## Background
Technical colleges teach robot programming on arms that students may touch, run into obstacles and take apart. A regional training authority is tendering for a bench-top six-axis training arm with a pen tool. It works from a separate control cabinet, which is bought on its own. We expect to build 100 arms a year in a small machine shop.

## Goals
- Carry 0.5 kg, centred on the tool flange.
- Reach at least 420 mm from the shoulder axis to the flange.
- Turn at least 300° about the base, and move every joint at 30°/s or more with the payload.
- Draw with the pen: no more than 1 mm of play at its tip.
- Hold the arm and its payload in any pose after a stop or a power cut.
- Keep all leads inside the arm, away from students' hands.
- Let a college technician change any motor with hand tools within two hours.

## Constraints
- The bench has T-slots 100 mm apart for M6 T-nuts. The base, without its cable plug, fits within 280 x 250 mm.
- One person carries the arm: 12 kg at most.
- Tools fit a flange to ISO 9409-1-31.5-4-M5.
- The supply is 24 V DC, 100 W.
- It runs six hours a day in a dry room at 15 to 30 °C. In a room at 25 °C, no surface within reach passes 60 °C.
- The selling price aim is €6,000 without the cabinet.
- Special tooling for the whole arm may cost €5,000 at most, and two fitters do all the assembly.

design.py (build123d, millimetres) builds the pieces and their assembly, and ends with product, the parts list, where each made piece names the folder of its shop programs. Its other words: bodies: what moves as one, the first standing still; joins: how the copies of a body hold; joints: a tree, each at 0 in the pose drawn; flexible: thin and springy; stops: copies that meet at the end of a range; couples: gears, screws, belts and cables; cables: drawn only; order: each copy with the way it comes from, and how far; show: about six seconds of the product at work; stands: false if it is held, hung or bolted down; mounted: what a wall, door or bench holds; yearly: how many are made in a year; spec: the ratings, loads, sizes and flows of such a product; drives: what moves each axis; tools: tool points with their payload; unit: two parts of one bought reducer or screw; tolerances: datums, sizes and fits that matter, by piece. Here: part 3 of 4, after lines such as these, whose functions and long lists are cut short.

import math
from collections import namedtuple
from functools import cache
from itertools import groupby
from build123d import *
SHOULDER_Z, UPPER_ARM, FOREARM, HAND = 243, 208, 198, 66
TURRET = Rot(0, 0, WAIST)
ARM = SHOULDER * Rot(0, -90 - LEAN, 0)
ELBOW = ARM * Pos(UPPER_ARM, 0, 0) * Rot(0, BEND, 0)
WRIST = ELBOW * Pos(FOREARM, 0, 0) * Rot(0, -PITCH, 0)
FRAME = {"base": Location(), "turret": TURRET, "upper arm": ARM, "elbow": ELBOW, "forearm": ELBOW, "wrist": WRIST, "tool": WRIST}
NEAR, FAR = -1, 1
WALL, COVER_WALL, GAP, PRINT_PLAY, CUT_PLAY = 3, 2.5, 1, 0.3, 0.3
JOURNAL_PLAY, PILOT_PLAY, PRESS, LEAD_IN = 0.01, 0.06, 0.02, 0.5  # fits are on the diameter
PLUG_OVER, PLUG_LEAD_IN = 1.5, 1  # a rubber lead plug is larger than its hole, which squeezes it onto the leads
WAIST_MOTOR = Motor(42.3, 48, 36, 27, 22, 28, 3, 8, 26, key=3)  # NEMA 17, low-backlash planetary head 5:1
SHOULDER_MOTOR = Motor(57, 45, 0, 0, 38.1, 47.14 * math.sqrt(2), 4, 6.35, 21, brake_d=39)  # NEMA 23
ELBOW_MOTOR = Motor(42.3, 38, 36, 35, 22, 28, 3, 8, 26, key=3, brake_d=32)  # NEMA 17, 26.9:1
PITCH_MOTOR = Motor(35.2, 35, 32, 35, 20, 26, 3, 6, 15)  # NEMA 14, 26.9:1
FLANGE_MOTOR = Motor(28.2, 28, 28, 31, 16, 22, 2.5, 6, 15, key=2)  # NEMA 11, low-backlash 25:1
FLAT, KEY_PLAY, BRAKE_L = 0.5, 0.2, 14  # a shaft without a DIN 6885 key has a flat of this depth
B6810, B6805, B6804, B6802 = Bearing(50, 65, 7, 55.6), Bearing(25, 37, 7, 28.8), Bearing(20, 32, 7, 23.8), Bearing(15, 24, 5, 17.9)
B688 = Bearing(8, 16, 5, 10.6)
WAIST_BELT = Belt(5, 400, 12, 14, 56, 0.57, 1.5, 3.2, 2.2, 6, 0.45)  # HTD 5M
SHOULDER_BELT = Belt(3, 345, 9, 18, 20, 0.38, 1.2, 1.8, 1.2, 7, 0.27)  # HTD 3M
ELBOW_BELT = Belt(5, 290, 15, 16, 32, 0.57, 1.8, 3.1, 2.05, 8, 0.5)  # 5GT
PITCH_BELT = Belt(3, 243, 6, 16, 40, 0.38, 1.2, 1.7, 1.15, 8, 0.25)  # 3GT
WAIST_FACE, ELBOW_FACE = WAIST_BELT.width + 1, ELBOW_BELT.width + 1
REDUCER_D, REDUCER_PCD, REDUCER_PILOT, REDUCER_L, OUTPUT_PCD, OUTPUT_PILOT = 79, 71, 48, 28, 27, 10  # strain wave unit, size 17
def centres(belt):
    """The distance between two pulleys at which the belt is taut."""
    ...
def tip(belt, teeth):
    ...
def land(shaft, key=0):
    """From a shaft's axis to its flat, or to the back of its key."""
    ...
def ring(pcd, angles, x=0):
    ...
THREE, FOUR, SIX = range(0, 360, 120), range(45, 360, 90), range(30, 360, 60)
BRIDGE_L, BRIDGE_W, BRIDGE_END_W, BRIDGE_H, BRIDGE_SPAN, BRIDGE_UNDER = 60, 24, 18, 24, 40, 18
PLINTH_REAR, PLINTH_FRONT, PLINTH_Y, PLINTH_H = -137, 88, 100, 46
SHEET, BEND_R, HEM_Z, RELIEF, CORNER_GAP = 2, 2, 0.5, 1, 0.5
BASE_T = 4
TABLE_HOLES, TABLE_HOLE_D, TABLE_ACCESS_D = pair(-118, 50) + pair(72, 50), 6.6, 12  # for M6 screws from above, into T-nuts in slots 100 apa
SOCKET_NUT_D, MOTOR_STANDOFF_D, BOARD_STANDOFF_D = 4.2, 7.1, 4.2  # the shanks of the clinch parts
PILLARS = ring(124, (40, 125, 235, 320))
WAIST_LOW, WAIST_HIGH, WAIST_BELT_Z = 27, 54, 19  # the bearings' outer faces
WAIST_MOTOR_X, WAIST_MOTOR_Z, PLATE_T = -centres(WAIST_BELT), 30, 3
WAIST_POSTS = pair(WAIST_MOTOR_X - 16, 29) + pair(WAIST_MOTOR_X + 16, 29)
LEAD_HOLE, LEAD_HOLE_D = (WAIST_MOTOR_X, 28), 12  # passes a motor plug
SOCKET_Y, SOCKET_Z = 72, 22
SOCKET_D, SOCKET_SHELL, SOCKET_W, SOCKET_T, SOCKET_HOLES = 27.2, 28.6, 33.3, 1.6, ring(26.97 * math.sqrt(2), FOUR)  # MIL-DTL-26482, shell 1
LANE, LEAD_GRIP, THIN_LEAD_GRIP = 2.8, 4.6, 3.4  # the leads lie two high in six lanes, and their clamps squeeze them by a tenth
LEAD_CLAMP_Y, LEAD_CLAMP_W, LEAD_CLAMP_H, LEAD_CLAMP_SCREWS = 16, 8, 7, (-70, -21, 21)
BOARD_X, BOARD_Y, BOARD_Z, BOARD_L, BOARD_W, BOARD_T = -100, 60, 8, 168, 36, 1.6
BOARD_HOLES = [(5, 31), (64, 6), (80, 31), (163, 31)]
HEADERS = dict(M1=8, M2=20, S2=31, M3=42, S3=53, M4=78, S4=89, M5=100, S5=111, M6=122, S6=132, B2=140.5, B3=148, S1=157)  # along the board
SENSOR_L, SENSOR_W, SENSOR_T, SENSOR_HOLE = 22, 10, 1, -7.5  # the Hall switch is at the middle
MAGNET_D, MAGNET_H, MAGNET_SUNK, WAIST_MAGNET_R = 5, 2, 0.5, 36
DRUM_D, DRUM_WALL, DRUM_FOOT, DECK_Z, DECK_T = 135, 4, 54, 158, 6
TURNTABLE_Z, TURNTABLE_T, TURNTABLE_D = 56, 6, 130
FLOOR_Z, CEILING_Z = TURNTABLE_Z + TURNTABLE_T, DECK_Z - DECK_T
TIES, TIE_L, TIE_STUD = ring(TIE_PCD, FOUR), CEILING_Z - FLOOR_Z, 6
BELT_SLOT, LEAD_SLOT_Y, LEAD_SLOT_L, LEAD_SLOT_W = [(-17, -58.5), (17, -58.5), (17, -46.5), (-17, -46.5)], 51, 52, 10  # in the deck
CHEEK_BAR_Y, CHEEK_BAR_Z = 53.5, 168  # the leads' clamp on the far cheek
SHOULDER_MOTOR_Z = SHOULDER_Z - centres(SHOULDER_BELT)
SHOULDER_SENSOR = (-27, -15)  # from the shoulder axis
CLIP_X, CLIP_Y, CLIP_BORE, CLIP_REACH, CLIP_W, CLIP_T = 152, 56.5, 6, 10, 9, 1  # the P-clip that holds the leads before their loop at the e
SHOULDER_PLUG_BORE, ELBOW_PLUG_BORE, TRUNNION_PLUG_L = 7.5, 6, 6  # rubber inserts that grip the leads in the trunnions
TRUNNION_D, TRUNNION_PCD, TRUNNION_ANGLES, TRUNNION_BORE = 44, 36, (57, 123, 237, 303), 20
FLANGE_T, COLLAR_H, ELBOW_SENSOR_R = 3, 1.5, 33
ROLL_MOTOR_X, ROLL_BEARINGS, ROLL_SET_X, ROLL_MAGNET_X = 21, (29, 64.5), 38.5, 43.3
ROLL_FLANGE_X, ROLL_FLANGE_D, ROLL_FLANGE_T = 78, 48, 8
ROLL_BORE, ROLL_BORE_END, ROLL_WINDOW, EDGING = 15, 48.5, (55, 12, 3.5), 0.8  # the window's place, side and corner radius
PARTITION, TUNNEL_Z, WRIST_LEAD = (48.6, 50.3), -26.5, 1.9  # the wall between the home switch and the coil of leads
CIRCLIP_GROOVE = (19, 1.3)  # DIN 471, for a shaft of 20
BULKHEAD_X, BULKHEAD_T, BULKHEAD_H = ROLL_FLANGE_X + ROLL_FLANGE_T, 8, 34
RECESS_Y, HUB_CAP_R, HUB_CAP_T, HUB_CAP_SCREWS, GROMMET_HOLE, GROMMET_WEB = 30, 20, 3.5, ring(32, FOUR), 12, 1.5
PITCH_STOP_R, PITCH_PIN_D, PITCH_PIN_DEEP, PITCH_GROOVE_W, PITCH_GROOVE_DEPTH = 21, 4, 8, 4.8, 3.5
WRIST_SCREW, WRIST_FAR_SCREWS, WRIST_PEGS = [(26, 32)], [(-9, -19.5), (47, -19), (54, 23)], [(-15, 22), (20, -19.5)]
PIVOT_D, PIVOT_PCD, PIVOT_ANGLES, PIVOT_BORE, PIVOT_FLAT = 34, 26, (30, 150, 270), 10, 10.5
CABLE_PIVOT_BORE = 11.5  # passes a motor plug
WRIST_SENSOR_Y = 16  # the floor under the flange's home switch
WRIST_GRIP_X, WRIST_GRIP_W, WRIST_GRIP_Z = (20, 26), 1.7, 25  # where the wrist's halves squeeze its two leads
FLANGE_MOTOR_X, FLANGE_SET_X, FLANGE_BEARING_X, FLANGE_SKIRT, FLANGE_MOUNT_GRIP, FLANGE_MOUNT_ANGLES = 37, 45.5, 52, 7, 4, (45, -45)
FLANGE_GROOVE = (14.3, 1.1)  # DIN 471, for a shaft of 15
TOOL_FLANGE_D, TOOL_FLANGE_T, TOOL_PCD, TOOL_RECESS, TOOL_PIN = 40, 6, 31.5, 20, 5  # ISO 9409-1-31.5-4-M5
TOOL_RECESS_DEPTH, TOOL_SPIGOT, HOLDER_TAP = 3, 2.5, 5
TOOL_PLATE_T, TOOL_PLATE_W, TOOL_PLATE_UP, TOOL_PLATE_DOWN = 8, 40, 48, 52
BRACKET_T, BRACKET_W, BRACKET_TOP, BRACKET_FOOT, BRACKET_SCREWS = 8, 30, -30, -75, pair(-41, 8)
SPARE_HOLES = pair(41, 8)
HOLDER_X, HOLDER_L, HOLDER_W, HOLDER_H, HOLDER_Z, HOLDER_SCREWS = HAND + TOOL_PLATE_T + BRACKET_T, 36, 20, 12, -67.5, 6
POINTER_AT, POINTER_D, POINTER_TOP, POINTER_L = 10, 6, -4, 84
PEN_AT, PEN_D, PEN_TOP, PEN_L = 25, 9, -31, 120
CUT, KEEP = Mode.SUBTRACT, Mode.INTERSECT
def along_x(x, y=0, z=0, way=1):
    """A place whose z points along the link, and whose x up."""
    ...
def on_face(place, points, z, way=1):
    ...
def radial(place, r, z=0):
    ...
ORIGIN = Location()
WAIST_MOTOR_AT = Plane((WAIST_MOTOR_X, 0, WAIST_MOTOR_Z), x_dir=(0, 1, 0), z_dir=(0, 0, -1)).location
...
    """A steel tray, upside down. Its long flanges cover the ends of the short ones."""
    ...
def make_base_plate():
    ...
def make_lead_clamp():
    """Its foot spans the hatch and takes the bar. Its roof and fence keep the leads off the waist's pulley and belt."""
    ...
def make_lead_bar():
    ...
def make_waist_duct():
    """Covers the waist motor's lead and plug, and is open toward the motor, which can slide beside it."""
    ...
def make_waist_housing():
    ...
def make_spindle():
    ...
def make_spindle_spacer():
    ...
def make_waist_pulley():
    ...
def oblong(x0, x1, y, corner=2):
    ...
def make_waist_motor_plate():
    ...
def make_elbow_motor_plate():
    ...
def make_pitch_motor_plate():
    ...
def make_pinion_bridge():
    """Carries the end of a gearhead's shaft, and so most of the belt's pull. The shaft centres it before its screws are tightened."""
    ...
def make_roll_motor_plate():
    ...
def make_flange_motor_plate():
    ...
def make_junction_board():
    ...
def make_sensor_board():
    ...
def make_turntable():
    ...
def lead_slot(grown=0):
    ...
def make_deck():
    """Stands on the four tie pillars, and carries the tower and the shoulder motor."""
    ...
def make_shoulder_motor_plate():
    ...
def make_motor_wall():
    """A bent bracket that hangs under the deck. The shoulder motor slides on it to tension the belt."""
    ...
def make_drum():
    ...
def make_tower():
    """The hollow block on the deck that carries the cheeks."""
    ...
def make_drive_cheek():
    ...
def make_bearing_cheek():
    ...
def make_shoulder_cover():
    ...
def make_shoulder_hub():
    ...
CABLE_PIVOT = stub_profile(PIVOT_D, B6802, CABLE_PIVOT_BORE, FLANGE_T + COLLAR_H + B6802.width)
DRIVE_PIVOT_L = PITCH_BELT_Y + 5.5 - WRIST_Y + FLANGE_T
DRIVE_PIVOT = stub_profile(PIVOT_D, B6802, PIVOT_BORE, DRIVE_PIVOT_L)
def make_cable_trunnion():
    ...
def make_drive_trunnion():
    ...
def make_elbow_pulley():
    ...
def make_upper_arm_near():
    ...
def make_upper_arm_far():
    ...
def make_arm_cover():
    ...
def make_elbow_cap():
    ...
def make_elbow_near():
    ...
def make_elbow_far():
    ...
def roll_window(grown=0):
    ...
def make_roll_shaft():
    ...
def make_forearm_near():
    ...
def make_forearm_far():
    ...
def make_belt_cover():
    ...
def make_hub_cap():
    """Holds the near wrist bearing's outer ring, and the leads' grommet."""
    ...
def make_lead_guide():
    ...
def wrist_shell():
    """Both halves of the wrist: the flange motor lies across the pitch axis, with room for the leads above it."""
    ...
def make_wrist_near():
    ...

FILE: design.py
def make_wrist_far():
    with BuildPart() as part:
        half(wrist_shell(), FAR, WRIST_PEGS)
        block(WRIST_GRIP_X, (0, WRIST_GRIP_W), (WRIST_GRIP_Z - WRIST_LEAD - PRINT_PLAY / 2, WRIST_GRIP_Z + WRIST_LEAD + PRINT_PLAY / 2), CUT)
        rod(pitch_pin.mouths, PITCH_PIN_D - PRESS, -PITCH_PIN_DEEP - 1, 0, CUT)
        sensor_pocket(5, WRIST_SENSOR_Y, 12)
        slab(discs(WRIST_FAR_SCREWS[-1:], wrist_far_screws.well_d + 2 * WELL_WALL), 0, WRIST_SENSOR_Y)  # the front screw's boss stands in that pocket
        magnet_pocket(4)
        screw_holes(sensor_screws[5], wrist_far_screws)
        sunk_holes(flange_mount_screws)
    return part.part


def make_cable_pivot():
    with BuildPart() as part:
        spin(CABLE_PIVOT)
        countersinks(on_face(ORIGIN, PIVOT_HOLES[NEAR], FLANGE_T), 3, FLANGE_T)
    return part.part


def make_drive_pivot():
    with BuildPart() as part:
        spin(DRIVE_PIVOT)
        countersinks(on_face(ORIGIN, PIVOT_HOLES[FAR], FLANGE_T), 3, FLANGE_T)
        block((B6802.bore / 2 - FLAT, B6802.bore), (-5, 5), (DRIVE_PIVOT_L - PIVOT_FLAT, DRIVE_PIVOT_L), CUT)
    return part.part


def tool_flange_profile():
    bore, journal, collar, rim = FLANGE_MOTOR.shaft / 2, (B6802.bore - JOURNAL_PLAY) / 2, B6802.bore / 2 + 1.25, TOOL_FLANGE_D / 2
    start, shoulder, back = FLANGE_MOTOR_X + PLATE_T + GAP, FLANGE_BEARING_X + B6802.width, HAND - TOOL_FLANGE_T
    root, flank = FLANGE_GROOVE[0] / 2, FLANGE_BEARING_X - FLANGE_GROOVE[1]
    return [(bore, start, LEAD_IN), (journal, start, LEAD_IN), (journal, flank), (root, flank), (root, FLANGE_BEARING_X), (journal, FLANGE_BEARING_X),
            (journal, shoulder), (collar, shoulder), (collar, back), (rim, back, LEAD_IN), (rim, HAND, LEAD_IN),
            (TOOL_RECESS / 2, HAND, LEAD_IN), (TOOL_RECESS / 2, HAND - TOOL_RECESS_DEPTH), (bore, HAND - TOOL_RECESS_DEPTH)]


def make_tool_flange():
    with BuildPart() as part:
        spin(tool_flange_profile())
        keyway(FLANGE_MOTOR.shaft, FLANGE_MOTOR.key, 0, HAND)
        layer(discs(ring(TOOL_PCD, FOUR), 5) + discs(ring(TOOL_PCD, [0]), TOOL_PIN - PRESS), HAND - TOOL_FLANGE_T, HAND, CUT)
        rod([radial(ORIGIN, 0, FLANGE_SET_X)], 3, 0, B6802.bore / 2, CUT)
        rod([AXIAL.inverse() * MAGNETS[5][1]], MAGNET_D + 0.1, -1, MAGNET_H, CUT)
    return part.part


# ================================================================ pen tool
def make_tool_plate():
    spigot = (TOOL_RECESS - PILOT_PLAY) / 2
    with BuildPart() as part:
        layer(outline(oblong(-TOOL_PLATE_DOWN, TOOL_PLATE_UP, TOOL_PLATE_W / 2, 4)), 0, TOOL_PLATE_T)
        spin([(0, -TOOL_SPIGOT), (spigot, -TOOL_SPIGOT, LEAD_IN), (spigot, 0), (0, 0)])
        countersinks(on_face(ORIGIN, ring(TOOL_PCD, FOUR), TOOL_PLATE_T), 5, TOOL_PLATE_T)
        layer(discs(ring(TOOL_PCD, [0]), TOOL_PIN + 0.03) + discs(BRACKET_SCREWS + SPARE_HOLES, 4), 0, TOOL_PLATE_T, CUT)
    return part.part


def make_tool_bracket():
    with BuildPart() as part:
        extrude(TOOL_PLATE_AT * Pos(0, 0, TOOL_PLATE_T) * outline(oblong(BRACKET_FOOT, BRACKET_TOP, BRACKET_W / 2, 3)), BRACKET_T)
        screw_holes(bracket_screws, holder_screws)
    return part.part


def make_pen_holder():
    with BuildPart() as part:
        block((0, HOLDER_L), (-HOLDER_W / 2, HOLDER_W / 2), (-HOLDER_H / 2, HOLDER_H / 2))
        layer(discs([(POINTER_AT, 0)], POINTER_D + 0.1) + discs([(PEN_AT, 0)], PEN_D + 0.2), -HOLDER_H / 2, HOLDER_H / 2, CUT)
        rod([AXIAL], 4, PEN_AT, HOLDER_L, CUT)
        slab(discs([(POINTER_AT, 0)], 3), 0, HOLDER_W / 2, CUT)
        tapped([along_x(0, s * HOLDER_SCREWS, 0, -1) for s in (NEAR, FAR)], 3, HOLDER_TAP)
    return part.part


POINTER = [(0, 0), (0.8, 0), (POINTER_D / 2, 12), (POINTER_D / 2, POINTER_L, LEAD_IN), (0, POINTER_L)]


def make_pointer():
    """The point with which tool and work positions are taught."""
    with BuildPart() as part:
        spin(POINTER)
    return part.part


# ================================================================ bought parts
def make_turned(profile):
    with BuildPart() as part:
        spin(profile)
    return part.part


@cache
def make_fastener(standard, d, length):
    if standard == "INSERT":  # drawn at the size of its hole, without the knurl that is melted into the wall
        return make_turned([(d / 2, -length), (d / 2 + 0.5, -length), (d / 2 + 0.5, 0), (d / 2, 0)])
    if standard == "HEADED":  # without its knurl
        hole, _, across, high = HEADED[d]
        return make_turned([(d / 2, -length), (hole / 2 + PRESS, -length), (hole / 2 + PRESS, -high), (across / 2, -high), (across / 2, 0), (d / 2, 0)])
    if standard == "ISO2338":
        return make_pin(d, length, d / 10)
    across, high, key = HEADS[standard][d]
    r, rim = d / 2, across / 2
    head = {CAP: [(r, 0), (rim, 0), (rim, high, 0.1 * d), (0, high)], BUTTON: [(r, 0), (rim, 0), (rim, 0.25), (0.8 * rim, 0.65 * high), (0.45 * rim, high), (0, high)],
            FLANGED: [(r, 0), (rim, 0), (rim, 0.8), (0.75 * rim, 0.8), (0.4 * rim, high), (0, high)], SUNK: [(r, -high), (rim, 0), (0, 0)], GRUB: [(r, 0), (0, 0)]}[standard]
    with BuildPart() as part:
        spin([(0, -length), (r, -length, 0.12 * d), *head])
        with BuildSketch(Plane.XY.offset(head[-1][1])):
            RegularPolygon(key / 2, 6, major_radius=False)
        extrude(amount=-0.45 * d, mode=CUT)
    return part.part


def fasteners(piece):
    sizes, copies = FASTENERS[piece]
    return [place * make_fastener(*sizes) for _, place in copies]


def make_inner_ring(b):
    return make_turned([(b.bore / 2, 0), (b.race / 2, 0), (b.race / 2, b.width), (b.bore / 2, b.width)])


def make_outer_ring(b):  # one solid with the balls, the cage and the seals, which lie below the ring's faces
    lip, ring_bore, rim, sunk = b.race / 2 + 0.2, b.outside / 2 - 1.7, b.outside / 2, 0.3
    return make_turned([(lip, sunk), (ring_bore, sunk), (ring_bore, 0), (rim, 0, 0.3), (rim, b.width, 0.3), (ring_bore, b.width), (ring_bore, b.width - sunk), (lip, b.width - sunk)])


def make_motor(axis):
    """A stepper with its socket, and with its planetary head and its brake if it has them. z = 0 is the mounting face, and the shaft points to +z."""
    _, _, m, socket = MOTORS[axis]
    front, rear, corner = -m.head_l, -m.head_l - m.length, m.frame / 10
    with BuildPart() as part:
        layer(octagon(m.frame, corner), rear, front + (5 if m is WAIST_MOTOR else 0))
        layer(octagon(m.frame + 1, 0.1) - octagon(m.frame - 0.6, corner + 1.5), rear + 8, front - 7, CUT)  # the laminations
        if m.head_l:
            rod([ORIGIN], m.head_d, front, 0)
            layer(discs(ring(m.pcd, FOUR), m.screw), -7, 0, CUT)
        else:
            layer(discs(ring(m.pcd, FOUR), 5), -5, 0, CUT)
            for x, y in ring(m.pcd, FOUR):
                block((0.8 * x, 2 * x), (0.8 * y, 2 * y), (rear, -5), CUT)
        if m.brake_d:
            spin([(0, rear - BRAKE_L), (m.brake_d / 2, rear - BRAKE_L, 1), (m.brake_d / 2, rear), (0, rear)])
        rod([ORIGIN], m.pilot, 0, 1.6)
        rod([ORIGIN], m.shaft + 0.06, -10, 2, CUT)
        with Locations(socket * Pos(0, 0, -3.5)):
            Box(12, 6.6, 7)
        with Locations(socket * Pos(0, 0, -2)):
            Box(9.8, 4.4, 4, mode=CUT)
    return part.part


def make_motor_shaft(axis):
    m = MOTORS[axis][2]
    with BuildPart() as part:
        spin([(0, -10), (m.shaft / 2, -10), (m.shaft / 2, m.reach, 0.3), (0, m.reach)])
        if m.key:  # it comes with the shaft, and is one solid with it
            length = min(m.reach - 5, 16)
            extrude(Plane.YZ * slots([(0, 4 + length / 2)], length, m.key, 90), land(m.shaft, m.key))
        else:
            block((land(m.shaft), m.shaft), (-m.shaft, m.shaft), (4, m.reach), CUT)
    return part.part


def make_motor_plug():  # a plain block, without its key and contacts
    with BuildPart() as part:
        block((-4.9, 4.9), (-2.22, 2.22), (-4, 2.5))
    return part.part


def make_reducer_case():
    with BuildPart() as part:
        spin([(25, 2 - REDUCER_L), (31.5, 2 - REDUCER_L, 1), (31.5, -8), (REDUCER_D / 2, -8, LEAD_IN), (REDUCER_D / 2, 0, LEAD_IN), (REDUCER_PILOT / 2, 0),
              (REDUCER_PILOT / 2, 7, LEAD_IN), (4.03, 7), (4.03, 0), (22.2, 0), (22.2, -12), (25, -12)])
        layer(discs(ring(REDUCER_PCD, SIX), 4) + discs(ring(REDUCER_PCD, THREE), reducer_dowels.d - PRESS), -8, 0, CUT)
    return part.part


def make_flexspline():
    """With the output flange, which is the inner ring of the unit's crossed-roller bearing."""
    with BuildPart() as part:
        spin([(0, 4 - REDUCER_L), (OUTPUT_PILOT / 2, 4 - REDUCER_L), (OUTPUT_PILOT / 2, -REDUCER_L), (19, -REDUCER_L), (19, 2 - REDUCER_L), (24.97, 2 - REDUCER_L),
              (24.97, -12.1), (22, -12.1), (22, -1), (21.2, -1), (21.2, -16), (0, -16)])
        layer(discs(ring(OUTPUT_PCD, SIX), 5), -REDUCER_L, 9 - REDUCER_L, CUT)
    return part.part


def make_wave_generator():
    with BuildPart() as part:
        spin([(0, -8), (21, -8), (21, -0.1), (4, -0.1), (4, 22, 0.3), (0, 22)])
        block((4 - FLAT, 5), (-4, 4), (8, 22), CUT)
    return part.part


def make_pulley(belt, teeth, bore, width, key=0, flanges=(-1, 1)):
    """A timing pulley without a hub. Its keyway or D-bore carries the torque; its set screw goes through the teeth."""
    r, end, face = tip(belt, teeth), width / 2, max(width / 2 - 1, belt.width / 2 + 0.3)
    with BuildPart() as part:
        rod([ORIGIN], 2 * r, -end, end)
        grooves(belt, teeth, -end, end)
        for s in flanges:
            rod([ORIGIN], 2 * (r + 1.8), s * face, s * end)
        rod([ORIGIN], bore, -end, end, CUT)
        if key:
            keyway(bore, key, -end, end)
        else:
            block((land(bore), bore / 2), (-bore / 3, bore / 3), (-end, end))
        rod([radial(ORIGIN, 0)], 3, 0, r + 1, CUT)
    return part.part


def make_belt(belt):  # the teeth are left off
    """From the small pulley at the origin to the large one on +x."""
    small, large = tip(belt, belt.small), tip(belt, belt.large)
    with BuildPart() as part:
        layer(hull(0, small + belt.back, centres(belt), large + belt.back), -belt.width / 2, belt.width / 2)
        layer(hull(0, small, centres(belt), large), -belt.width / 2, belt.width / 2, CUT)
    return part.part


def make_spacer(length, stud):
    """A hexagon spacer M4: tapped below, with a stud on top."""
    with BuildPart() as part:
        with BuildSketch():
            RegularPolygon(3.5, 6, major_radius=False)
        extrude(amount=length)
        rod([ORIGIN], 4, 0, 10, CUT)
        rod([ORIGIN], 4, length, length + stud)
    return part.part


def make_tube(outside, bore, length):
    return make_turned([(bore / 2, 0), (outside / 2, 0), (outside / 2, length), (bore / 2, length)])


def make_pin(d, length, edge):
    return make_turned([(0, 0), (d / 2, 0, edge), (d / 2, length, edge), (0, length)])


def make_split(profile):
    with BuildPart() as part:
        spin(profile)
        slit()
    return part.part


def make_grommet(hole, bore, flange, wall):
    """z = 0 is the panel's outer face."""
    return make_split([(bore / 2, -wall - 1.2), (hole / 2 + 1.5, -wall - 1.2, 0.4), (hole / 2 + 1.5, -wall), (hole / 2, -wall), (hole / 2, 0), (flange / 2, 0), (flange / 2, 2, 1), (bore / 2, 2, 0.8)])


def make_blanking_plug():
    r = TABLE_ACCESS_D / 2
    return make_turned([(0, -SHEET - 1.2), (r + 0.8, -SHEET - 1.2, 0.6), (r + 0.8, -SHEET), (r, -SHEET), (r, 0), (r + 1.2, 0), (r, 0.6), (0, 0.6)])


def make_edging():
    """A rubber U section round the roll shaft's window."""
    inner, outer, (z0, z1) = ROLL_BORE / 2, (B6804.bore - JOURNAL_PLAY) / 2, (ROLL_WINDOW[0] + s * ROLL_WINDOW[1] for s in (-1, 1))
    with BuildPart() as wall:
        spin([(inner, z0), (outer, z0), (outer, z1), (inner, z1)])
        extrude(roll_window(), 2 * outer, mode=CUT)
    with BuildPart() as part:
        spin([(inner - 0.6, z0), (outer + 0.6, z0), (outer + 0.6, z1), (inner - 0.6, z1)])
        extrude(roll_window(0.6), 2 * outer, mode=KEEP)
        extrude(roll_window(-EDGING), 2 * outer, mode=CUT)
        add(wall.part, mode=CUT)
    return part.part


def make_deck_edging():
    with BuildPart() as part:
        layer(lead_slot(EDGING), -0.6, DECK_T + 0.6)
        layer(lead_slot(EDGING) - lead_slot(), 0, DECK_T, CUT)
        layer(lead_slot(-EDGING), -0.6, DECK_T + 0.6, CUT)
    return part.part


def make_lead_plug(hole, bore, length):
    """Grips a bundle of leads in the mouth of a hollow shaft; drawn at its free size, z = 0 is its outer face."""
    r = (hole + PLUG_OVER) / 2
    return make_split([(bore / 2, -length, LEAD_IN), (r, -length, PLUG_LEAD_IN), (r, 0), (bore / 2, 0, LEAD_IN)])


def make_lead_clip():  # drawn shut, its two tabs as one
    outside, middle = CLIP_BORE + 2 * CLIP_T, (-CLIP_REACH, CLIP_BORE / 2 + CLIP_T)
    tabs = outline([(-CLIP_REACH, 0), (CLIP_W / 2, 0), (CLIP_W / 2, 2 * CLIP_T), (-CLIP_REACH, 2 * CLIP_T)])
    with BuildPart() as part:
        extrude(Plane.YZ * (tabs + discs([middle], outside) - discs([middle], CLIP_BORE)), CLIP_W / 2, both=True)
        rod([ORIGIN], CLEAR[3], 0, 2 * CLIP_T, CUT)
    return part.part


def make_retaining_ring():  # its two turns are one
    return make_split([(FLANGE_GROOVE[0] / 2, -1), (8.7, -1), (8.7, 0), (FLANGE_GROOVE[0] / 2, 0)])


def make_circlip():
    with BuildPart() as part:
        layer(discs([(-0.5, 0)], 24.4) + discs(ring(22.6, (-18, 18)), 4.4), -1.2, 0)
        layer(discs([(0, 0)], CIRCLIP_GROOVE[0]), -1.2, 0, CUT)
        block((0, 20), (-1, 1), (-1.2, 0), CUT)
    return part.part


def make_clinch_nut(d, shank, body, high):
    return make_turned([(d / 2, -0.9), (shank / 2, -0.9), (shank / 2, 0), (body / 2, 0), (body / 2, high), (d / 2, high)])


def make_lead_bush():
    r = CABLE_PIVOT_BORE / 2
    return make_split([(r - 1, -9), (r + PRESS, -9, 0.3), (r + PRESS, 0), (r + 2.5, 0), (r + 2.5, 1), (r - 1, 1, 0.4)])


def make_socket():  # contacts, keys and bayonet studs are left off
    rear, shell = SOCKET_D / 2, SOCKET_SHELL / 2
    with BuildPart() as part:
        spin([(0, -8), (rear, -8), (rear, 0), (shell, 0), (shell, 12.6, LEAD_IN), (shell - 1.6, 12.6), (shell - 1.6, 4), (0, 4)])
        layer(outline(oblong(-SOCKET_W / 2, SOCKET_W / 2, SOCKET_W / 2, 3)), 0, SOCKET_T)
        layer(discs(SOCKET_HOLES, 3.2), 0, SOCKET_T, CUT)
    return part.part


def make_plug():
    r = SOCKET_SHELL / 2 - PRESS
    return make_turned([(0, 12.6), (r, 12.6), (r, 4, LEAD_IN), (17.6, 4, LEAD_IN), (17.6, 19, 1), (13.5, 19), (13.5, 29), (7, 37), (0, 37)])


def make_thumb_screw():
    return make_turned([(0, -16), (2, -16, 0.4), (2, 0), (3, 0), (3, 3), (5, 3, 0.4), (5, 7, 0.4), (0, 7)])


def make_pen():
    r = PEN_D / 2
    with BuildPart() as part:
        spin([(0, 0), (r + 0.5, 0, 1), (r + 1, 50), (r, 55), (r, PEN_L, 1), (0, PEN_L)])
        slab(outline([(r, 4), (r + 3.5, 5), (r + 3, 42), (r + 1.8, 42), (r + 2, 10), (r, 10)]), -1.8, 1.8)
    return part.part


# ================================================================ assembly
def on(body, place=ORIGIN):
    return FRAME[body] * place


PILLAR_L, PILLAR_STUD = PLINTH_H - SHEET - BASE_T, 7
OTHER_SIDE = {NEAR: ORIGIN, FAR: Rot(180, 0, 0)}
JOURNAL = Pos(0, 0, FLANGE_T + COLLAR_H)
BEARINGS = {
    "Waist": (B6810, [Pos(0, 0, WAIST_LOW), Pos(0, 0, WAIST_HIGH - B6810.width)]),
    "Arm": (B6805, [ARM * SHOULDER_TRUNNION_AT * JOURNAL, ELBOW * TRUNNION_AT[NEAR] * JOURNAL, ELBOW * TRUNNION_AT[FAR] * JOURNAL]),
    "Roll": (B6804, [ELBOW * along_x(x) for x in ROLL_BEARINGS]),
    "Pinion": (B688, [place * Pos(0, 0, BRIDGE_UNDER) for place in (WAIST_BRIDGE_AT, ARM * ELBOW_BRIDGE_AT)]),
    "Wrist": (B6802, [WRIST * PIVOT_AT[NEAR] * JOURNAL, WRIST * PIVOT_AT[FAR] * JOURNAL, WRIST * along_x(FLANGE_BEARING_X)]),
}


def rings(kind, make):
    bearing, places = BEARINGS[kind]
    piece = make(bearing)
    return [place * piece for place in places]


def copies(piece, places):
    return [place * piece for place in places]


if __name__ == "__main__":
    assembly = Compound(children=[
        make_base_plate(),  # Base plate-1
        make_plinth(),  # Plinth-1
        make_waist_housing(),  # Waist housing-1
        *copies(make_spacer(PILLAR_L, PILLAR_STUD), on_face(ORIGIN, PILLARS, BASE_T)),  # Pillar
        *copies(make_blanking_plug(), on_face(ORIGIN, TABLE_HOLES, PLINTH_H)),  # Blanking plug
        *copies(make_tube(MOTOR_STANDOFF_D, 4, PLINTH_H - WAIST_MOTOR_Z), on_face(ORIGIN, WAIST_POSTS, PLINTH_H, -1)),  # Motor standoff

        *copies(make_tube(BOARD_STANDOFF_D, 3, BOARD_Z), on_face(BOARD_AT, BOARD_HOLES, -BOARD_Z)),  # Board standoff
        BOARD_AT * make_junction_board(),  # Junction board-1
        make_lead_clamp(),  # Lead clamp-1
        *copies(make_lead_bar(), [on(*bar) for bar in LEAD_BAR_AT.items()]),  # Lead bar
        SOCKET_AT * make_socket(),  # Socket-1
        *copies(make_clinch_nut(3, SOCKET_NUT_D, 6.3, 1.5), on_face(SOCKET_AT, SOCKET_HOLES, -SHEET, -1)),  # Socket nut
        SOCKET_AT * make_plug(),  # Plug-1
        Pos(*LEAD_HOLE, PLINTH_H) * make_grommet(LEAD_HOLE_D, 5, 15, SHEET),  # Plinth grommet-1
        make_waist_duct(),  # Waist duct-1
        WAIST_MOTOR_AT * make_waist_motor_plate(),  # Waist motor plate-1
        WAIST_MOTOR_AT * make_motor("Waist"),  # Waist motor-1
        WAIST_MOTOR_AT * make_motor_shaft("Waist"),  # Waist motor shaft-1
        WAIST_PINION_AT * make_pulley(WAIST_BELT, WAIST_BELT.small, WAIST_MOTOR.shaft, WAIST_FACE + 1, WAIST_MOTOR.key),  # Drive pulley-1
        *copies(make_pinion_bridge(), [WAIST_BRIDGE_AT, ARM * ELBOW_BRIDGE_AT]),  # Pinion bridge
        Pos(WAIST_MOTOR_X, 0, WAIST_BELT_Z) * make_belt(WAIST_BELT),  # Waist belt-1
        TURRET * WAIST_PULLEY_AT * make_waist_pulley(),  # Waist pulley-1
        TURRET * make_spindle(),  # Spindle-1
        TURRET * Pos(0, 0, WAIST_LOW + B6810.width) * make_spindle_spacer(),  # Spindle spacer-1
        TURRET * Pos(0, 0, TURNTABLE_Z) * make_turntable(),  # Turntable-1
        TURRET * make_drum(),  # Drum-1
        *copies(make_spacer(TIE_L, TIE_STUD), on_face(TURRET, TIES, FLOOR_Z)),  # Tie pillar
        TURRET * DECK_AT * make_deck(),  # Deck-1
        TURRET * DECK_AT * make_deck_edging(),  # Deck edging-1
        TURRET * make_tower(),  # Tower-1
        TURRET * make_motor_wall(),  # Motor wall-1
        TURRET * SHOULDER_MOTOR_AT * make_shoulder_motor_plate(),  # Shoulder motor plate-1
        TURRET * SHOULDER_MOTOR_AT * make_motor("Shoulder"),  # Shoulder motor-1
        TURRET * SHOULDER_MOTOR_AT * make_motor_shaft("Shoulder"),  # Shoulder motor shaft-1
        TURRET * SHOULDER_PINION_AT * make_pulley(SHOULDER_BELT, SHOULDER_BELT.small, SHOULDER_MOTOR.shaft, 13),  # Shoulder motor pulley-1
        TURRET * SHOULDER_PULLEY_AT * make_pulley(SHOULDER_BELT, SHOULDER_BELT.large, 8, 13, flanges=[-1]),  # Shoulder pulley-1
        TURRET * SHOULDER_PINION_AT * Rot(0, 0, 90) * make_belt(SHOULDER_BELT),  # Shoulder belt-1
        TURRET * make_drive_cheek(),  # Drive cheek-1
        TURRET * make_bearing_cheek(),  # Bearing cheek-1
        *copies(make_shoulder_cover(), [TURRET, TURRET * Rot(0, 0, 180)]),  # Shoulder cover
        TURRET * REDUCER_AT * make_reducer_case(),  # Reducer case-1
        TURRET * REDUCER_AT * make_wave_generator(),  # Wave generator-1
        ARM * OUTPUT_AT * make_flexspline(),  # Flexspline-1
        ARM * HUB_AT * make_shoulder_hub(),  # Shoulder hub-1
        ARM * make_upper_arm_near(),  # Upper arm near-1
        ARM * make_upper_arm_far(),  # Upper arm far-1
        *copies(make_arm_cover(), [ARM * OTHER_SIDE[NEAR], ARM * OTHER_SIDE[FAR]]),  # Arm cover
        *copies(make_elbow_cap(), [ARM * CAP_AT[NEAR], ARM * CAP_AT[FAR]]),  # Elbow cap
        ARM * ELBOW_MOTOR_AT * make_elbow_motor_plate(),  # Elbow motor plate-1
        ARM * ELBOW_MOTOR_AT * make_motor("Elbow"),  # Elbow motor-1
        ARM * ELBOW_MOTOR_AT * make_motor_shaft("Elbow"),  # Elbow motor shaft-1
        ARM * ELBOW_PINION_AT * make_pulley(ELBOW_BELT, ELBOW_BELT.small, ELBOW_MOTOR.shaft, ELBOW_FACE + 1, ELBOW_MOTOR.key),  # Elbow motor pulley-1
        ARM * ELBOW_PINION_AT * make_belt(ELBOW_BELT),  # Elbow belt-1
        *copies(make_cable_trunnion(), [ARM * SHOULDER_TRUNNION_AT, ELBOW * TRUNNION_AT[FAR]]),  # Cable trunnion
        ARM * SHOULDER_TRUNNION_AT * Pos(0, 0, TRUNNION_L) * make_lead_plug(TRUNNION_BORE, SHOULDER_PLUG_BORE, TRUNNION_PLUG_L),  # Shoulder lead plug-1
        ELBOW * TRUNNION_AT[FAR] * Pos(0, 0, TRUNNION_L) * make_lead_plug(TRUNNION_BORE, ELBOW_PLUG_BORE, TRUNNION_PLUG_L),  # Elbow lead plug-1
        ARM * CLIP_AT * make_lead_clip(),  # Lead clip-1
        ELBOW * TRUNNION_AT[NEAR] * make_drive_trunnion(),  # Drive trunnion-1
        ELBOW * ELBOW_PULLEY_AT * make_elbow_pulley(),  # Elbow pulley-1
        ELBOW * make_elbow_near(),  # Elbow near-1
        ELBOW * make_elbow_far(),  # Elbow far-1
        ELBOW * ROLL_MOTOR_AT * make_roll_motor_plate(),  # Roll motor plate-1
        ELBOW * ROLL_MOTOR_AT * make_motor("Roll"),  # Roll motor-1
        ELBOW * ROLL_MOTOR_AT * ROLL_CLOCK * make_motor_shaft("Roll"),  # Roll motor shaft-1
        ELBOW * ROLL_SHAFT_AT * make_roll_shaft(),  # Roll shaft-1
        ELBOW * ROLL_SHAFT_AT * make_edging(),  # Window edging-1
        ELBOW * along_x(BULKHEAD_X - 1) * make_lead_plug(ROLL_BORE, 4.4, 8),  # Lead plug-1
        ELBOW * along_x(ROLL_BEARINGS[1]) * make_circlip(),  # Circlip-1
        ELBOW * make_forearm_near(),  # Forearm near-1
        ELBOW * make_forearm_far(),  # Forearm far-1
        ELBOW * make_belt_cover(),  # Belt cover-1
        ELBOW * HUB_CAP_AT * make_hub_cap(),  # Hub cap-1
        ELBOW * HUB_CAP_AT * Pos(0, 0, HUB_CAP_T) * make_grommet(GROMMET_HOLE, 8, 18, GROMMET_WEB),  # Wrist grommet-1
        ELBOW * GUIDE_AT * make_lead_guide(),  # Lead guide-1
        ELBOW * PITCH_MOTOR_AT * make_pitch_motor_plate(),  # Pitch motor plate-1
        ELBOW * PITCH_MOTOR_AT * make_motor("Pitch"),  # Pitch motor-1
        ELBOW * PITCH_MOTOR_AT * make_motor_shaft("Pitch"),  # Pitch motor shaft-1
        ELBOW * PITCH_PINION_AT * make_pulley(PITCH_BELT, PITCH_BELT.small, PITCH_MOTOR.shaft, 9),  # Pitch motor pulley-1
        ELBOW * PITCH_PINION_AT * make_belt(PITCH_BELT),  # Pitch belt-1
        WRIST * PITCH_PULLEY_AT * make_pulley(PITCH_BELT, PITCH_BELT.large, B6802.bore, 9, flanges=[]),  # Pitch pulley-1
        WRIST * PIVOT_AT[NEAR] * make_cable_pivot(),  # Cable pivot-1
        WRIST * PIVOT_AT[NEAR] * JOURNAL * Pos(0, 0, B6802.width) * make_lead_bush(),  # Lead bush-1
        WRIST * PIVOT_AT[FAR] * make_drive_pivot(),  # Drive pivot-1
        WRIST * make_wrist_near(),  # Wrist near-1
        WRIST * make_wrist_far(),  # Wrist far-1
        WRIST * FLANGE_MOTOR_AT * make_flange_motor_plate(),  # Flange motor plate-1
        WRIST * FLANGE_MOTOR_AT * make_motor("Flange"),  # Flange motor-1
        WRIST * FLANGE_MOTOR_AT * make_motor_shaft("Flange"),  # Flange motor shaft-1
        WRIST * AXIAL * make_tool_flange(),  # Tool flange-1
        WRIST * along_x(FLANGE_BEARING_X) * make_retaining_ring(),  # Retaining ring-1
        WRIST * TOOL_PLATE_AT * Pos(TOOL_PCD / 2, 0, -4) * make_pin(TOOL_PIN, 10, LEAD_IN),  # Tool dowel-1
        WRIST * TOOL_PLATE_AT * make_tool_plate(),  # Tool plate-1
        WRIST * make_tool_bracket(),  # Tool bracket-1
        WRIST * HOLDER_AT * make_pen_holder(),  # Pen holder-1
        WRIST * Pos(HOLDER_X + POINTER_AT, 0, POINTER_TOP - POINTER_L) * make_pointer(),  # Pointer-1
        WRIST * Pos(HOLDER_X + PEN_AT, 0, PEN_TOP - PEN_L) * make_pen(),  # Pen-1
        WRIST * HOLDER_AT * along_x(PEN_AT + PEN_D / 2 + 16) * make_thumb_screw(),  # Thumb screw-1
        *rings("Waist", make_inner_ring),  # Waist inner ring
        *rings("Waist", make_outer_ring),  # Waist outer ring
        *rings("Arm", make_inner_ring),  # Arm inner ring
        *rings("Arm", make_outer_ring),  # Arm outer ring
        *rings("Roll", make_inner_ring),  # Roll inner ring
        *rings("Roll", make_outer_ring),  # Roll outer ring
        *rings("Wrist", make_inner_ring),  # Wrist inner ring
        *rings("Wrist", make_outer_ring),  # Wrist outer ring
        *rings("Pinion", make_inner_ring),  # Pinion inner ring
        *rings("Pinion", make_outer_ring),  # Pinion outer ring
        *copies(make_motor_plug(), [on(body, place * socket) for body, place, _, socket in MOTORS.values()]),  # Motor plug
        *copies(make_sensor_board(), [on(*s) for s in SENSORS]),  # Sensor board
        *copies(make_pin(MAGNET_D, MAGNET_H, 0.2), [on(*m) for m in MAGNETS]),  # Magnet
        *fasteners("Button screw M3x10"),  # Button screw M3x10
        *fasteners("Button screw M3x8"),  # Button screw M3x8
        *fasteners("Cap screw M2.5x6"),  # Cap screw M2.5x6
        *fasteners("Cap screw M2x4"),  # Cap screw M2x4
        *fasteners("Cap screw M2x5"),  # Cap screw M2x5
        *fasteners("Cap screw M3x10"),  # Cap screw M3x10
        *fasteners("Cap screw M3x12"),  # Cap screw M3x12
        *fasteners("Cap screw M3x16"),  # Cap screw M3x16
        *fasteners("Cap screw M3x20"),  # Cap screw M3x20
        *fasteners("Cap screw M3x30"),  # Cap screw M3x30
        *fasteners("Cap screw M3x8"),  # Cap screw M3x8
        *fasteners("Cap screw M4x10"),  # Cap screw M4x10
        *fasteners("Cap screw M4x12"),  # Cap screw M4x12
        *fasteners("Cap screw M4x16"),  # Cap screw M4x16
        *fasteners("Cap screw M5x16"),  # Cap screw M5x16
        *fasteners("Countersunk screw M3x10"),  # Countersunk screw M3x10
        *fasteners("Countersunk screw M3x6"),  # Countersunk screw M3x6
        *fasteners("Countersunk screw M3x8"),  # Countersunk screw M3x8
        *fasteners("Countersunk screw M4x10"),  # Countersunk screw M4x10
        *fasteners("Countersunk screw M4x14"),  # Countersunk screw M4x14
        *fasteners("Countersunk screw M5x14"),  # Countersunk screw M5x14
        *fasteners("Dowel 3x10"),  # Dowel 3x10
        *fasteners("Dowel 3x16"),  # Dowel 3x16
        *fasteners("Dowel 4x12"),  # Dowel 4x12
        *fasteners("Dowel 6x10"),  # Dowel 6x10
        *fasteners("Dowel 6x12"),  # Dowel 6x12
        *fasteners("Flange screw M4x10"),  # Flange screw M4x10
        *fasteners("Flange screw M4x12"),  # Flange screw M4x12
        *fasteners("Flange screw M4x16"),  # Flange screw M4x16
        *fasteners("Headed insert M3"),  # Headed insert M3
        *fasteners("Headed insert M5"),  # Headed insert M5
        *fasteners("Insert M2"),  # Insert M2
        *fasteners("Insert M3"),  # Insert M3
        *fasteners("Insert M4"),  # Insert M4
        *fasteners("Set screw M3x3"),  # Set screw M3x3
        *fasteners("Set screw M3x4"),  # Set screw M3x4
        *fasteners("Set screw M3x5"),  # Set screw M3x5
        *fasteners("Set screw M3x6"),  # Set screw M3x6
    ])


# ================================================================ leads
# Jacketed FEP leads, finely stranded for a twist of 360 degrees a metre, loose and side by side: 4 x 0.14 mm2 to a motor, 3 x 0.08 to a switch,
# 2 x 0.25 to a brake; 4 x and 3 x 0.05 to axes 5 and 6. They are laid with each joint at the middle of its range, in a slack loop between two grips:
#   waist, 165 degrees each way: 465 mm from the base's lead bar, round the shoulder motor's brake, to the cheek's lead bar
#   shoulder, 75 each way: 220 mm from there, round the far bearing, to the plug in the trunnion
#   elbow, 80 each way: 225 mm from the P-clip, round under the far cover, to the plug in the trunnion
#   pitch, 100 each way: 280 mm from the plug in the roll shaft, along the forearm and round the wrist's top, to its lug
LEAD_D = {name: WRIST_LEAD if name[1] in "56" else 2.6 if name[0] == "M" or name == "B2" else 2.5 for name in HEADERS}
LANES = [("M2", "S2"), ("M3", "S3"), ("M4", "S4"), ("M5", "S5"), ("M6", "S6"), ("B2", "B3")]
RIBBON = 2.4  # from the middle of the two rows to a lead bar


def ribbon(bar):
    """The lay of the twelve leads in a clamp: (across, over) of each. bar: the side on which the lead bar lies."""
    lay = {}
    for k, lane in enumerate(LANES):
        first, second = lane[::-bar]
        lay[first] = ((k - 2.5) * LANE, bar * (RIBBON - LEAD_D[first] / 2))
        lay[second] = ((k - 2.5) * LANE, bar * (RIBBON - LEAD_D[first] - LEAD_D[second] / 2))
    return lay


BASE_LAY, CHEEK_LAY = ribbon(-1), ribbon(1)
NINE_LAY = dict(M3=(-2.5, -1.6), S3=(-1.7, 2.5), M4=(-0.1, -2.7), S4=(-0.7, 0.2), M5=(2.5, -2.2), S5=(0.4, 2.1), M6=(1.2, -0.9), S6=(2.3, 2.4), B3=(3, 0.3))
SIX_LAY = dict(M4=(-1.6, -1.2), S4=(1, -1.6), M5=(1.9, 0.4), S5=(0, 0.4), M6=(0.9, 2), S6=(-1, 2))
LEAD_Z, CHEEK_LEAD_Y = BASE_T + RIBBON, CHEEK_BAR_Y - RIBBON
LOOP_X, LOOP_Y, LOOP_R, LOOP_IN, LOOP_TOP, LOOP_OUT = 48, 25.5, 28, 65.3, 141, 73.5  # the loop in the drum
# The middle of the bundle in each link: which way is "over" at first, where it comes from, its corners (x, y, z, radius, lay), where it goes.
RUNS = {
    "base": ((0, 0, 1), (0, LEAD_CLAMP_Y, LEAD_Z), [(0, 0, LEAD_Z, 10, BASE_LAY)], (0, 0, FLOOR_Z)),
    "turret": ((0, 1, 0), (0, 0, LEAD_Z), [
        (0, 0, LOOP_IN, 9.5, BASE_LAY), (0, LOOP_Y, LOOP_IN, 15.5, BASE_LAY),
        *[(s * LOOP_X, LOOP_Y, z, LOOP_R, BASE_LAY) for s, z in ((1, LOOP_IN), (1, LOOP_TOP), (-1, LOOP_TOP), (-1, LOOP_OUT))],
        (0, LOOP_Y, LOOP_OUT, 15.5, BASE_LAY), (0, CHEEK_LEAD_Y, LOOP_OUT, 9.5, CHEEK_LAY), (0, CHEEK_LEAD_Y, 183.5, 15.5, CHEEK_LAY),
        (-28, 52, 229, 25, NINE_LAY), (-28, 54, 271, 27, NINE_LAY), (28, 55, 271, 27, NINE_LAY), (28, 56, 217.5, 13.5, NINE_LAY), (0, 57, 217.5, 13.5, NINE_LAY),
        (0, 57, SHOULDER_Z, 11, NINE_LAY)], (0, 0, SHOULDER_Z)),
    "upper arm": ((1, 0, 0), (0, 57, 0), [
        (0, 20, 0, 11, NINE_LAY), (72, 20, 0, 11, NINE_LAY), (101, CLIP_Y, 0, 11, SIX_LAY), (162, CLIP_Y, 0, 11, SIX_LAY), (190, 52, -22, 21, SIX_LAY), (230, 51, -22, 21, SIX_LAY),
        (230, 49, 22, 21, SIX_LAY), (164, 47, 22, 10.5, SIX_LAY), (164, 47, 0, 10.5, SIX_LAY), (UPPER_ARM, 47, 0, 11, SIX_LAY)], (UPPER_ARM, 0, 0)),
    "elbow": ((0, 0, 1), (0, 47, 0), [(0, 23.5, 0, 9.5, SIX_LAY), (0, 13, -23.5, 9.5, SIX_LAY)], (17, 5, TUNNEL_Z)),
}
COILED = ["S6", "M6", "S5", "M5"]
TUNNEL = {"S4": (12, -22.5)} | {name: ((k + 0.5) * WRIST_LEAD, TUNNEL_Z) for k, name in enumerate(COILED)}  # y, z
# Four leads lie side by side round the roll shaft like a clock spring, gripped in the tunnel and in the shaft's mouth. Their 260 mm wind up
# to 3.1 turns and out to 2, which is 200 degrees each way against the stops' 155, and they never bend tighter there than round the shaft.
COIL_R, COIL_ANGLES, COIL_PITCH = (22, 12.2), range(180, -691, -30), 2.1
BORE_LANES = {"M5": (-1, 1), "S5": (1, 1), "M6": (-1, -1), "S6": (1, -1)}


def wrist_loop(row):
    """From the pitch axis up past the flange motor, forward, and back to the lug. row: 1 for the upper lead, -1 for the lower."""
    x, z = -1.4 * row, WRIST_GRIP_Z + row * WRIST_LEAD / 2
    return [("wrist", x, -17, -1.4), ("wrist", x, -17, z), ("wrist", 48, -17, z, 8.5), ("wrist", 48, WRIST_GRIP_W / 2, z, 8.5)]


LAST_STRETCH = {  # from where a lead leaves the others
    "M1": [("base", -92, 50, 12), ("base", WAIST_MOTOR_X, 48, 36), ("base", *LEAD_HOLE, 36), ("base", *LEAD_HOLE, 58), ("base", WAIST_MOTOR_X, 24.2, 78)],
    "S1": [("base", 57, 56, 12), ("base", 57, 46, 7), ("base", 55, 33, 6.5), ("base", WAIST_MAGNET_R, 24, 6.5)],
    "M2": [("turret", -24.2, 49.7, 181.3), ("turret", -22, LEAD_SLOT_Y, 135), ("turret", -31.5, 30, SHOULDER_MOTOR_Z)],
    "B2": [("turret", 24.2, 49.7, 185.7), ("turret", 22, LEAD_SLOT_Y, 135), ("turret", 33, 15.5, SHOULDER_MOTOR_Z)],
    "S2": [("turret", -14, 51.5, 188), ("turret", SHOULDER_SENSOR[0], 47.5, 202), ("turret", SHOULDER_SENSOR[0], 44.5, 213)],
    "M3": [("upper arm", 84, 12, 0)],
    "S3": [("upper arm", 100, 57, 6), ("upper arm", 146, 57, 6.5), ("upper arm", 156, 33.5, 0)],
    "B3": [("upper arm", 90, 46, -5.6)],
    "M4": [("elbow", -3.5, 0, -24.2)],
    "S4": [("elbow", ROLL_MAGNET_X, *TUNNEL["S4"])],
    "M5": [("forearm", 98.7, -1, 0)],
    "S5": [("forearm", 93, 1, 1), ("forearm", 100, 9, 15), ("forearm", 112, 11, 19.5), ("forearm", 127, 11, 19.5), ("forearm", 140, 15, 2), ("forearm", 145, 27.5, 0), ("forearm", 152, 29, 0)],
    "M6": [("forearm", 94, -1, -1), ("forearm", 98.5, -12, -15), ("forearm", 103, -23, -19.5), ("forearm", 106, -36, -20), ("forearm", 118, -38, -25), ("forearm", 142, -38, -27.5),
           ("forearm", 174, -39, -25), ("forearm", 190, -42, -15), ("forearm", FOREARM, -42, -1.4), *wrist_loop(1), ("wrist", 17.5, WRIST_GRIP_W / 2, 26), ("wrist", 0, 0, 30.5)],
    "S6": [("forearm", 93, 1, -1), ("forearm", 100, 8, -15), ("forearm", 112, 9, -20), ("forearm", 127, 9, -20), ("forearm", 139.5, 4, -7), ("forearm", 139, -38.3, -5),
           ("forearm", 166, -37, -11), ("forearm", 178, -38, -9), ("forearm", FOREARM, -40, 1.4), *wrist_loop(-1), ("wrist", 12.5, WRIST_GRIP_W / 2, 24), ("wrist", 12.5, 13.5, 24),
           ("wrist", FLANGE_SET_X, 13.5, 24)],
}


def abreast(name, body):
    """The corners of one lead in a link's run, as far as it stays in the bundle. Its bends have the centres of the bundle's."""
    over, start, run, end = RUNS[body]
    points, over, corners = [Vector(p[:3]) for p in (start, *run, end)], Vector(over), []
    ways = [(b - a).normalized() for a, b in zip(points, points[1:])]
    for point, (*_, radius, lay), before, after in zip(points[1:], run, ways, ways[1:]):
        if name in lay:
            aside = over.cross(before) * lay[name][0] + over * lay[name][1]
            mitre, inward = (before + after).normalized(), (after - before * after.dot(before)).normalized()
            corners.append((body, *(point + aside - before * aside.dot(mitre) / before.dot(mitre)), radius - aside.dot(inward)))
            over -= mitre * 2 * over.dot(mitre)
    return corners


def coil(name):
    """From the tunnel round the roll shaft, through its window and along its bore."""
    k, last = COILED.index(name), len(COIL_ANGLES) - 1
    x, lane = ROLL_WINDOW[0] + (k - 1.5) * COIL_PITCH, ring(ROLL_BORE - 2 * WRIST_LEAD, [180 + 22 * k])[0]
    turns = [(*ring(2 * (COIL_R[0] + (COIL_R[1] - COIL_R[0]) * i / last), [angle])[0], x) for i, angle in enumerate(COIL_ANGLES)]
    inward = [(9.6, -3.4, x), (*lane, x), (*lane, 67)]
    corners = [("elbow", 39, *TUNNEL[name]), ("elbow", x, TUNNEL[name][0], -23.5)]
    corners += [("elbow" if i < last / 2 else "forearm", *(ROLL_SHAFT_AT * Pos(*at)).position) for i, at in enumerate(turns + inward)]
    return corners + [("forearm", ROLL_FLANGE_X - 4, *BORE_LANES[name])]


def route(name):
    """The corners of the lead to motor M1 to M6, brake B2 or B3 or sensor S1 to S6, from its header on the junction board."""
    kind, axis, x = name[0], int(name[1]), BOARD_X + HEADERS[name]
    corners, sensor = [("base", x, BOARD_Y, 12)], kind == "S"
    if name in BASE_LAY:
        lane, z = BASE_LAY[name][0], LEAD_Z + BASE_LAY[name][1]
        corners += [("base", x, 56.5, 12), ("base", x, 48.5, z), ("base", lane, 35 - abs(lane), z), *[corner for body in RUNS for corner in abreast(name, body)]]
        corners[-1] = corners[-1][:4]  # where it leaves the bundle it bends by itself
    if name in TUNNEL:
        corners += [("elbow", 17, *TUNNEL[name])]
    if name in COILED:
        corners += coil(name)
    body, place, m, socket = list(MOTORS.values())[axis - 1]
    if sensor:
        body, end = SENSORS[axis - 1][0], SENSORS[axis - 1][1] * Pos(SENSOR_L / 2, 0, SENSOR_T + 1.5)
    elif kind == "B":
        end = place * Pos(m.brake_d / 2 * (1 if name == "B2" else -1), 0, -m.head_l - m.length - BRAKE_L / 2)
    else:
        end = place * socket * Pos(0, 0, 2.5)
    return corners + LAST_STRETCH[name] + [(body, *end.position)]


def cable(d, corners, finish="black rubber"):
    """Straight from corner to corner, and round each at its radius, which is over three diameters."""
    points = [on(body, Pos(*at[:3])).position for body, *at in corners]
    ways = [(b - a).normalized() for a, b in zip(points, points[1:])]
    through = [[corners[0][0], points[0], ways[0]]]
    for corner, point, before, after in zip(corners[1:], points[1:], ways, ways[1:]):
        reach = max(max([3.2 * d, *corner[4:]]) * math.tan(math.radians(before.get_angle(after)) / 2), 1)
        through += [[corner[0], point - before * reach, before], [corner[0], point + after * reach, after]]
    return {"d": d, "finish": finish, "through": through + [[corners[-1][0], points[-1], ways[-1]]]}


def pigtail(d, dy, dz, inlet, dx=0):
    """From the socket's solder cups to a header of the junction board."""
    x, y, start = BOARD_X + inlet[0] + dx, BOARD_Y + inlet[1], PLINTH_REAR + 8
    return cable(d, [("base", start, SOCKET_Y + dy, SOCKET_Z + dz), ("base", start + 14, SOCKET_Y + dy, SOCKET_Z + dz), ("base", start + 36, y + dy - 4, 35), ("base", x, y, 35), ("base", x, y, 19.5)])


# ================================================================ order of assembly
X, Y, Z = (1, 0, 0), (0, 1, 0), (0, 0, 1)


def way(link, axis, sign=1):
    return Plane(FRAME[link]).from_local_coords(Vector(axis) * sign) - FRAME[link].position


def put(names, link=None, axis=None, sign=1, travel=60):
    step = {"put": [names] if isinstance(names, str) else list(names)}
    return step | {"from": way(link, axis, sign), "travel": travel} if link else step


def group(name, *steps):
    return {"group": name, "steps": list(steps)}


def fasten(*sets):
    return [{"put": s.names, "from": s.ways[0], "travel": s.length + s.well + 2} for s in sets]


def fasten_each(screws):
    return [{"put": [name], "from": way, "travel": screws.length + screws.well + 2} for name, way in zip(screws.names, screws.ways)]


def melt(*sets):
    """The inserts of each set, in one step for each face that they go into."""
    faces = [groupby(zip(s.inserts, s.ways), key=lambda insert: insert[1]) for s in sets]
    return [{"put": [name for name, _ in inserts], "from": way, "travel": 12} for face in faces for way, inserts in face]


def numbered(piece, count):
    return [f"{piece}-{k + 1}" for k in range(count)]


def bearing(kind, k):
    return [f"{kind} inner ring-{k}", f"{kind} outer ring-{k}"]


def motor(axis):
    return [f"{axis} motor-1", f"{axis} motor shaft-1"]


def plug(axis):
    body, place, _, socket = MOTORS[axis]
    return {"put": [f"Motor plug-{list(MOTORS).index(axis) + 1}"], "from": Plane(on(body, place * socket)).z_dir, "travel": 5}


def magnet(k):
    return {"put": [f"Magnet-{k + 1}"], "from": -Plane(on(*MAGNETS[k])).z_dir, "travel": 6}


def sensor(k):
    return [{"put": [f"Sensor board-{k + 1}"], "from": Plane(on(*SENSORS[k])).z_dir, "travel": 20}, *fasten(sensor_screws[k])]


def belt(name):
    """It is hooked over the flanged pinion, and slid onto the other pulley, which has no flange on that side."""
    return {"put": [f"{name} belt-1"], "in_place": "threaded"}

INSERTS = {
    "Lead clamp-1": [lead_bar_screws["base"]],
    "Tower-1": [*cheek_screws.values(), tower_screws],
    "Drive cheek-1": [cover_screws[NEAR], cheek_sets],
    "Bearing cheek-1": [cover_screws[FAR], sensor_screws[1], lead_bar_screws["turret"]],
    "Upper arm near-1": [arm_screws, elbow_plate_screws, arm_cover_screws[NEAR], arm_lug_screws[NEAR]],
    "Upper arm far-1": [shoulder_trunnion_screws, arm_cover_screws[FAR], arm_lug_screws[FAR], sensor_screws[2], clip_screw],
    "Arm cover-1": [cap_screws[NEAR]],
    "Arm cover-2": [cap_screws[FAR]],
    "Elbow near-1": [trunnion_screws[NEAR], elbow_rear_screws],
    "Elbow far-1": [trunnion_screws[FAR], elbow_screws, sensor_screws[3]],
    "Forearm near-1": [hub_cap_screws, guide_screw, forearm_root_screws],
    "Forearm far-1": [roll_flange_screws, forearm_screws, pitch_plate_screws, belt_cover_screws, sensor_screws[4]],
    "Wrist near-1": [pivot_screws[NEAR], wrist_far_screws],
    "Wrist far-1": [pivot_screws[FAR], wrist_screw, sensor_screws[5]],
}


def shell(name):
    """A printed piece with its inserts melted in."""
    return [put(name), *melt(*INSERTS[name])]


# Each lead is plugged in at its motor or switch before that shell closes, and its free plug is passed through every piece that follows.
# Split bushes and grommets go round the leads afterwards, and the loops are gripped from the wrist down.
# Last, the leads are plugged into the junction board through the hatch, and clamped.
ORDER = [
    group("flange", put("Tool flange-1"), magnet(5), put(bearing("Wrist", 3), "wrist", X, NEAR, 20), put("Retaining ring-1", "wrist", X, NEAR, 15), put("Tool dowel-1", "wrist", X, FAR, 10)),
    group("flange drive", put(motor("Flange")), put("Flange motor plate-1", "wrist", X), *fasten(flange_motor_screws), put("@flange", "wrist", X), *fasten(flange_set), plug("Flange")),
    group("wrist near", *shell("Wrist near-1"), put("Cable pivot-1", "wrist", Y, NEAR), *fasten(pivot_screws[NEAR])),
    group("wrist", *shell("Wrist far-1"), magnet(4), *fasten(pitch_pin), *sensor(5), put("Drive pivot-1", "wrist", Y), *fasten(pivot_screws[FAR]), put(bearing("Wrist", 2), "wrist", Y),
          put("@flange drive", "wrist", Y, NEAR), *fasten_each(flange_mount_screws), put("@wrist near", "wrist", Y, NEAR), *fasten(wrist_screw, wrist_far_screws)),
    group("forearm near", *shell("Forearm near-1"), put("Lead guide-1", "forearm", Y, NEAR), *fasten(guide_screw)),
    group("hub cap", put("Hub cap-1"), put("Wrist grommet-1", "forearm", Y, NEAR, 10)),
    group("pitch motor", put(motor("Pitch")), plug("Pitch")),
    group("roll shaft", put("Roll shaft-1"), magnet(3), *fasten(roll_pin, roll_dowel), put(bearing("Roll", 2), "forearm", X, NEAR), put("Circlip-1", "forearm", X, NEAR),
          {"put": ["Window edging-1"], "from": roll_set.ways[0], "travel": 12}, put(bearing("Roll", 1), "forearm", X, NEAR), put("Lead plug-1", "forearm", X, FAR, 12)),
    group("roll motor", put(motor("Roll")), put("Roll motor plate-1", "elbow", X), *fasten(roll_motor_screws), plug("Roll")),
    group("forearm", *shell("Forearm far-1"), *sensor(4), put("Pitch motor plate-1", "forearm", Y), *fasten(pitch_plate_screws),
          put("@wrist", "forearm", Y, NEAR, 80), put("@forearm near", "forearm", Y, NEAR), *fasten(forearm_screws, forearm_root_screws),
          put(bearing("Wrist", 1), "forearm", Y, NEAR, 15), put("Lead bush-1", "forearm", Y, NEAR, 15), put("@hub cap", "forearm", Y, NEAR, 15), *fasten(hub_cap_screws),
          put("@pitch motor", "forearm", Y, NEAR, 90), *fasten(pitch_motor_screws), put(["Pitch motor pulley-1", "Pitch pulley-1"], "forearm", Y, FAR, 20), *fasten(pitch_set, pivot_set),
          belt("Pitch"), put("Belt cover-1", "forearm", Y), *fasten(belt_cover_screws),
          put("@roll shaft", "forearm", X, NEAR), *fasten(roll_flange_screws), put("@roll motor", "forearm", X, NEAR), *fasten(roll_set)),
    group("elbow near", *shell("Elbow near-1"), put("Drive trunnion-1", "elbow", Y, NEAR), *fasten(pulley_dowels, trunnion_screws[NEAR]), put(bearing("Arm", 2), "elbow", Y, NEAR)),
    group("elbow", *shell("Elbow far-1"), magnet(2), *sensor(3), put("Cable trunnion-2", "elbow", Y), *fasten(trunnion_screws[FAR]), put(bearing("Arm", 3), "elbow", Y),
          put("@forearm", "elbow", Y, NEAR, 80), *fasten_each(roll_mount_screws[FAR]), put("@elbow near", "elbow", Y, NEAR), *fasten(elbow_screws, elbow_rear_screws),
          *fasten_each(roll_mount_screws[NEAR])),
    group("shoulder motor", put(motor("Shoulder")), put("Shoulder motor plate-1", "turret", Y, NEAR), *fasten(shoulder_motor_screws),
          put("Shoulder motor pulley-1", "turret", Y, NEAR), *fasten(shoulder_set), plug("Shoulder")),
    group("reducer", put(["Reducer case-1", "Flexspline-1", "Wave generator-1"]), *fasten(reducer_dowels), put("Shoulder hub-1", "turret", Y), *fasten(output_screws, hub_dowels)),
    group("drive cheek", *shell("Drive cheek-1"), put("@reducer", "turret", Y), *fasten(reducer_screws), put("Shoulder pulley-1", "turret", Y, NEAR), *fasten(input_set)),
    group("waist bridge", put("Pinion bridge-1"), put(bearing("Pinion", 1), "base", Z, 1, 25)),
    group("elbow bridge", put("Pinion bridge-2"), put(bearing("Pinion", 2), "upper arm", Y, FAR, 25)),
    group("arm near", *shell("Upper arm near-1"), put("Elbow motor plate-1", "upper arm", Y, NEAR), *fasten(elbow_plate_screws), put(motor("Elbow"), "upper arm", Y, FAR, 70),
          *fasten(elbow_motor_screws), put("Elbow motor pulley-1", "upper arm", Y, NEAR), *fasten(elbow_set), plug("Elbow"),
          belt("Elbow"), put("@elbow bridge", "upper arm", Y, NEAR), *fasten(elbow_bridge_screws, pull_screw)),
    group("arm far", *shell("Upper arm far-1"), magnet(1), *sensor(2), put("Cable trunnion-1", "upper arm", Y), *fasten(shoulder_trunnion_screws), put(bearing("Arm", 1), "upper arm", Y)),
    group("bearing cheek", *shell("Bearing cheek-1"), *sensor(1)),
    group("turntable", put("Spindle-1"), put("Turntable-1", "turret", Z), *fasten(turntable_screws, waist_pin)),
    group("deck", put("Deck-1"), put("Deck edging-1", "turret", Z, 1, 10)),
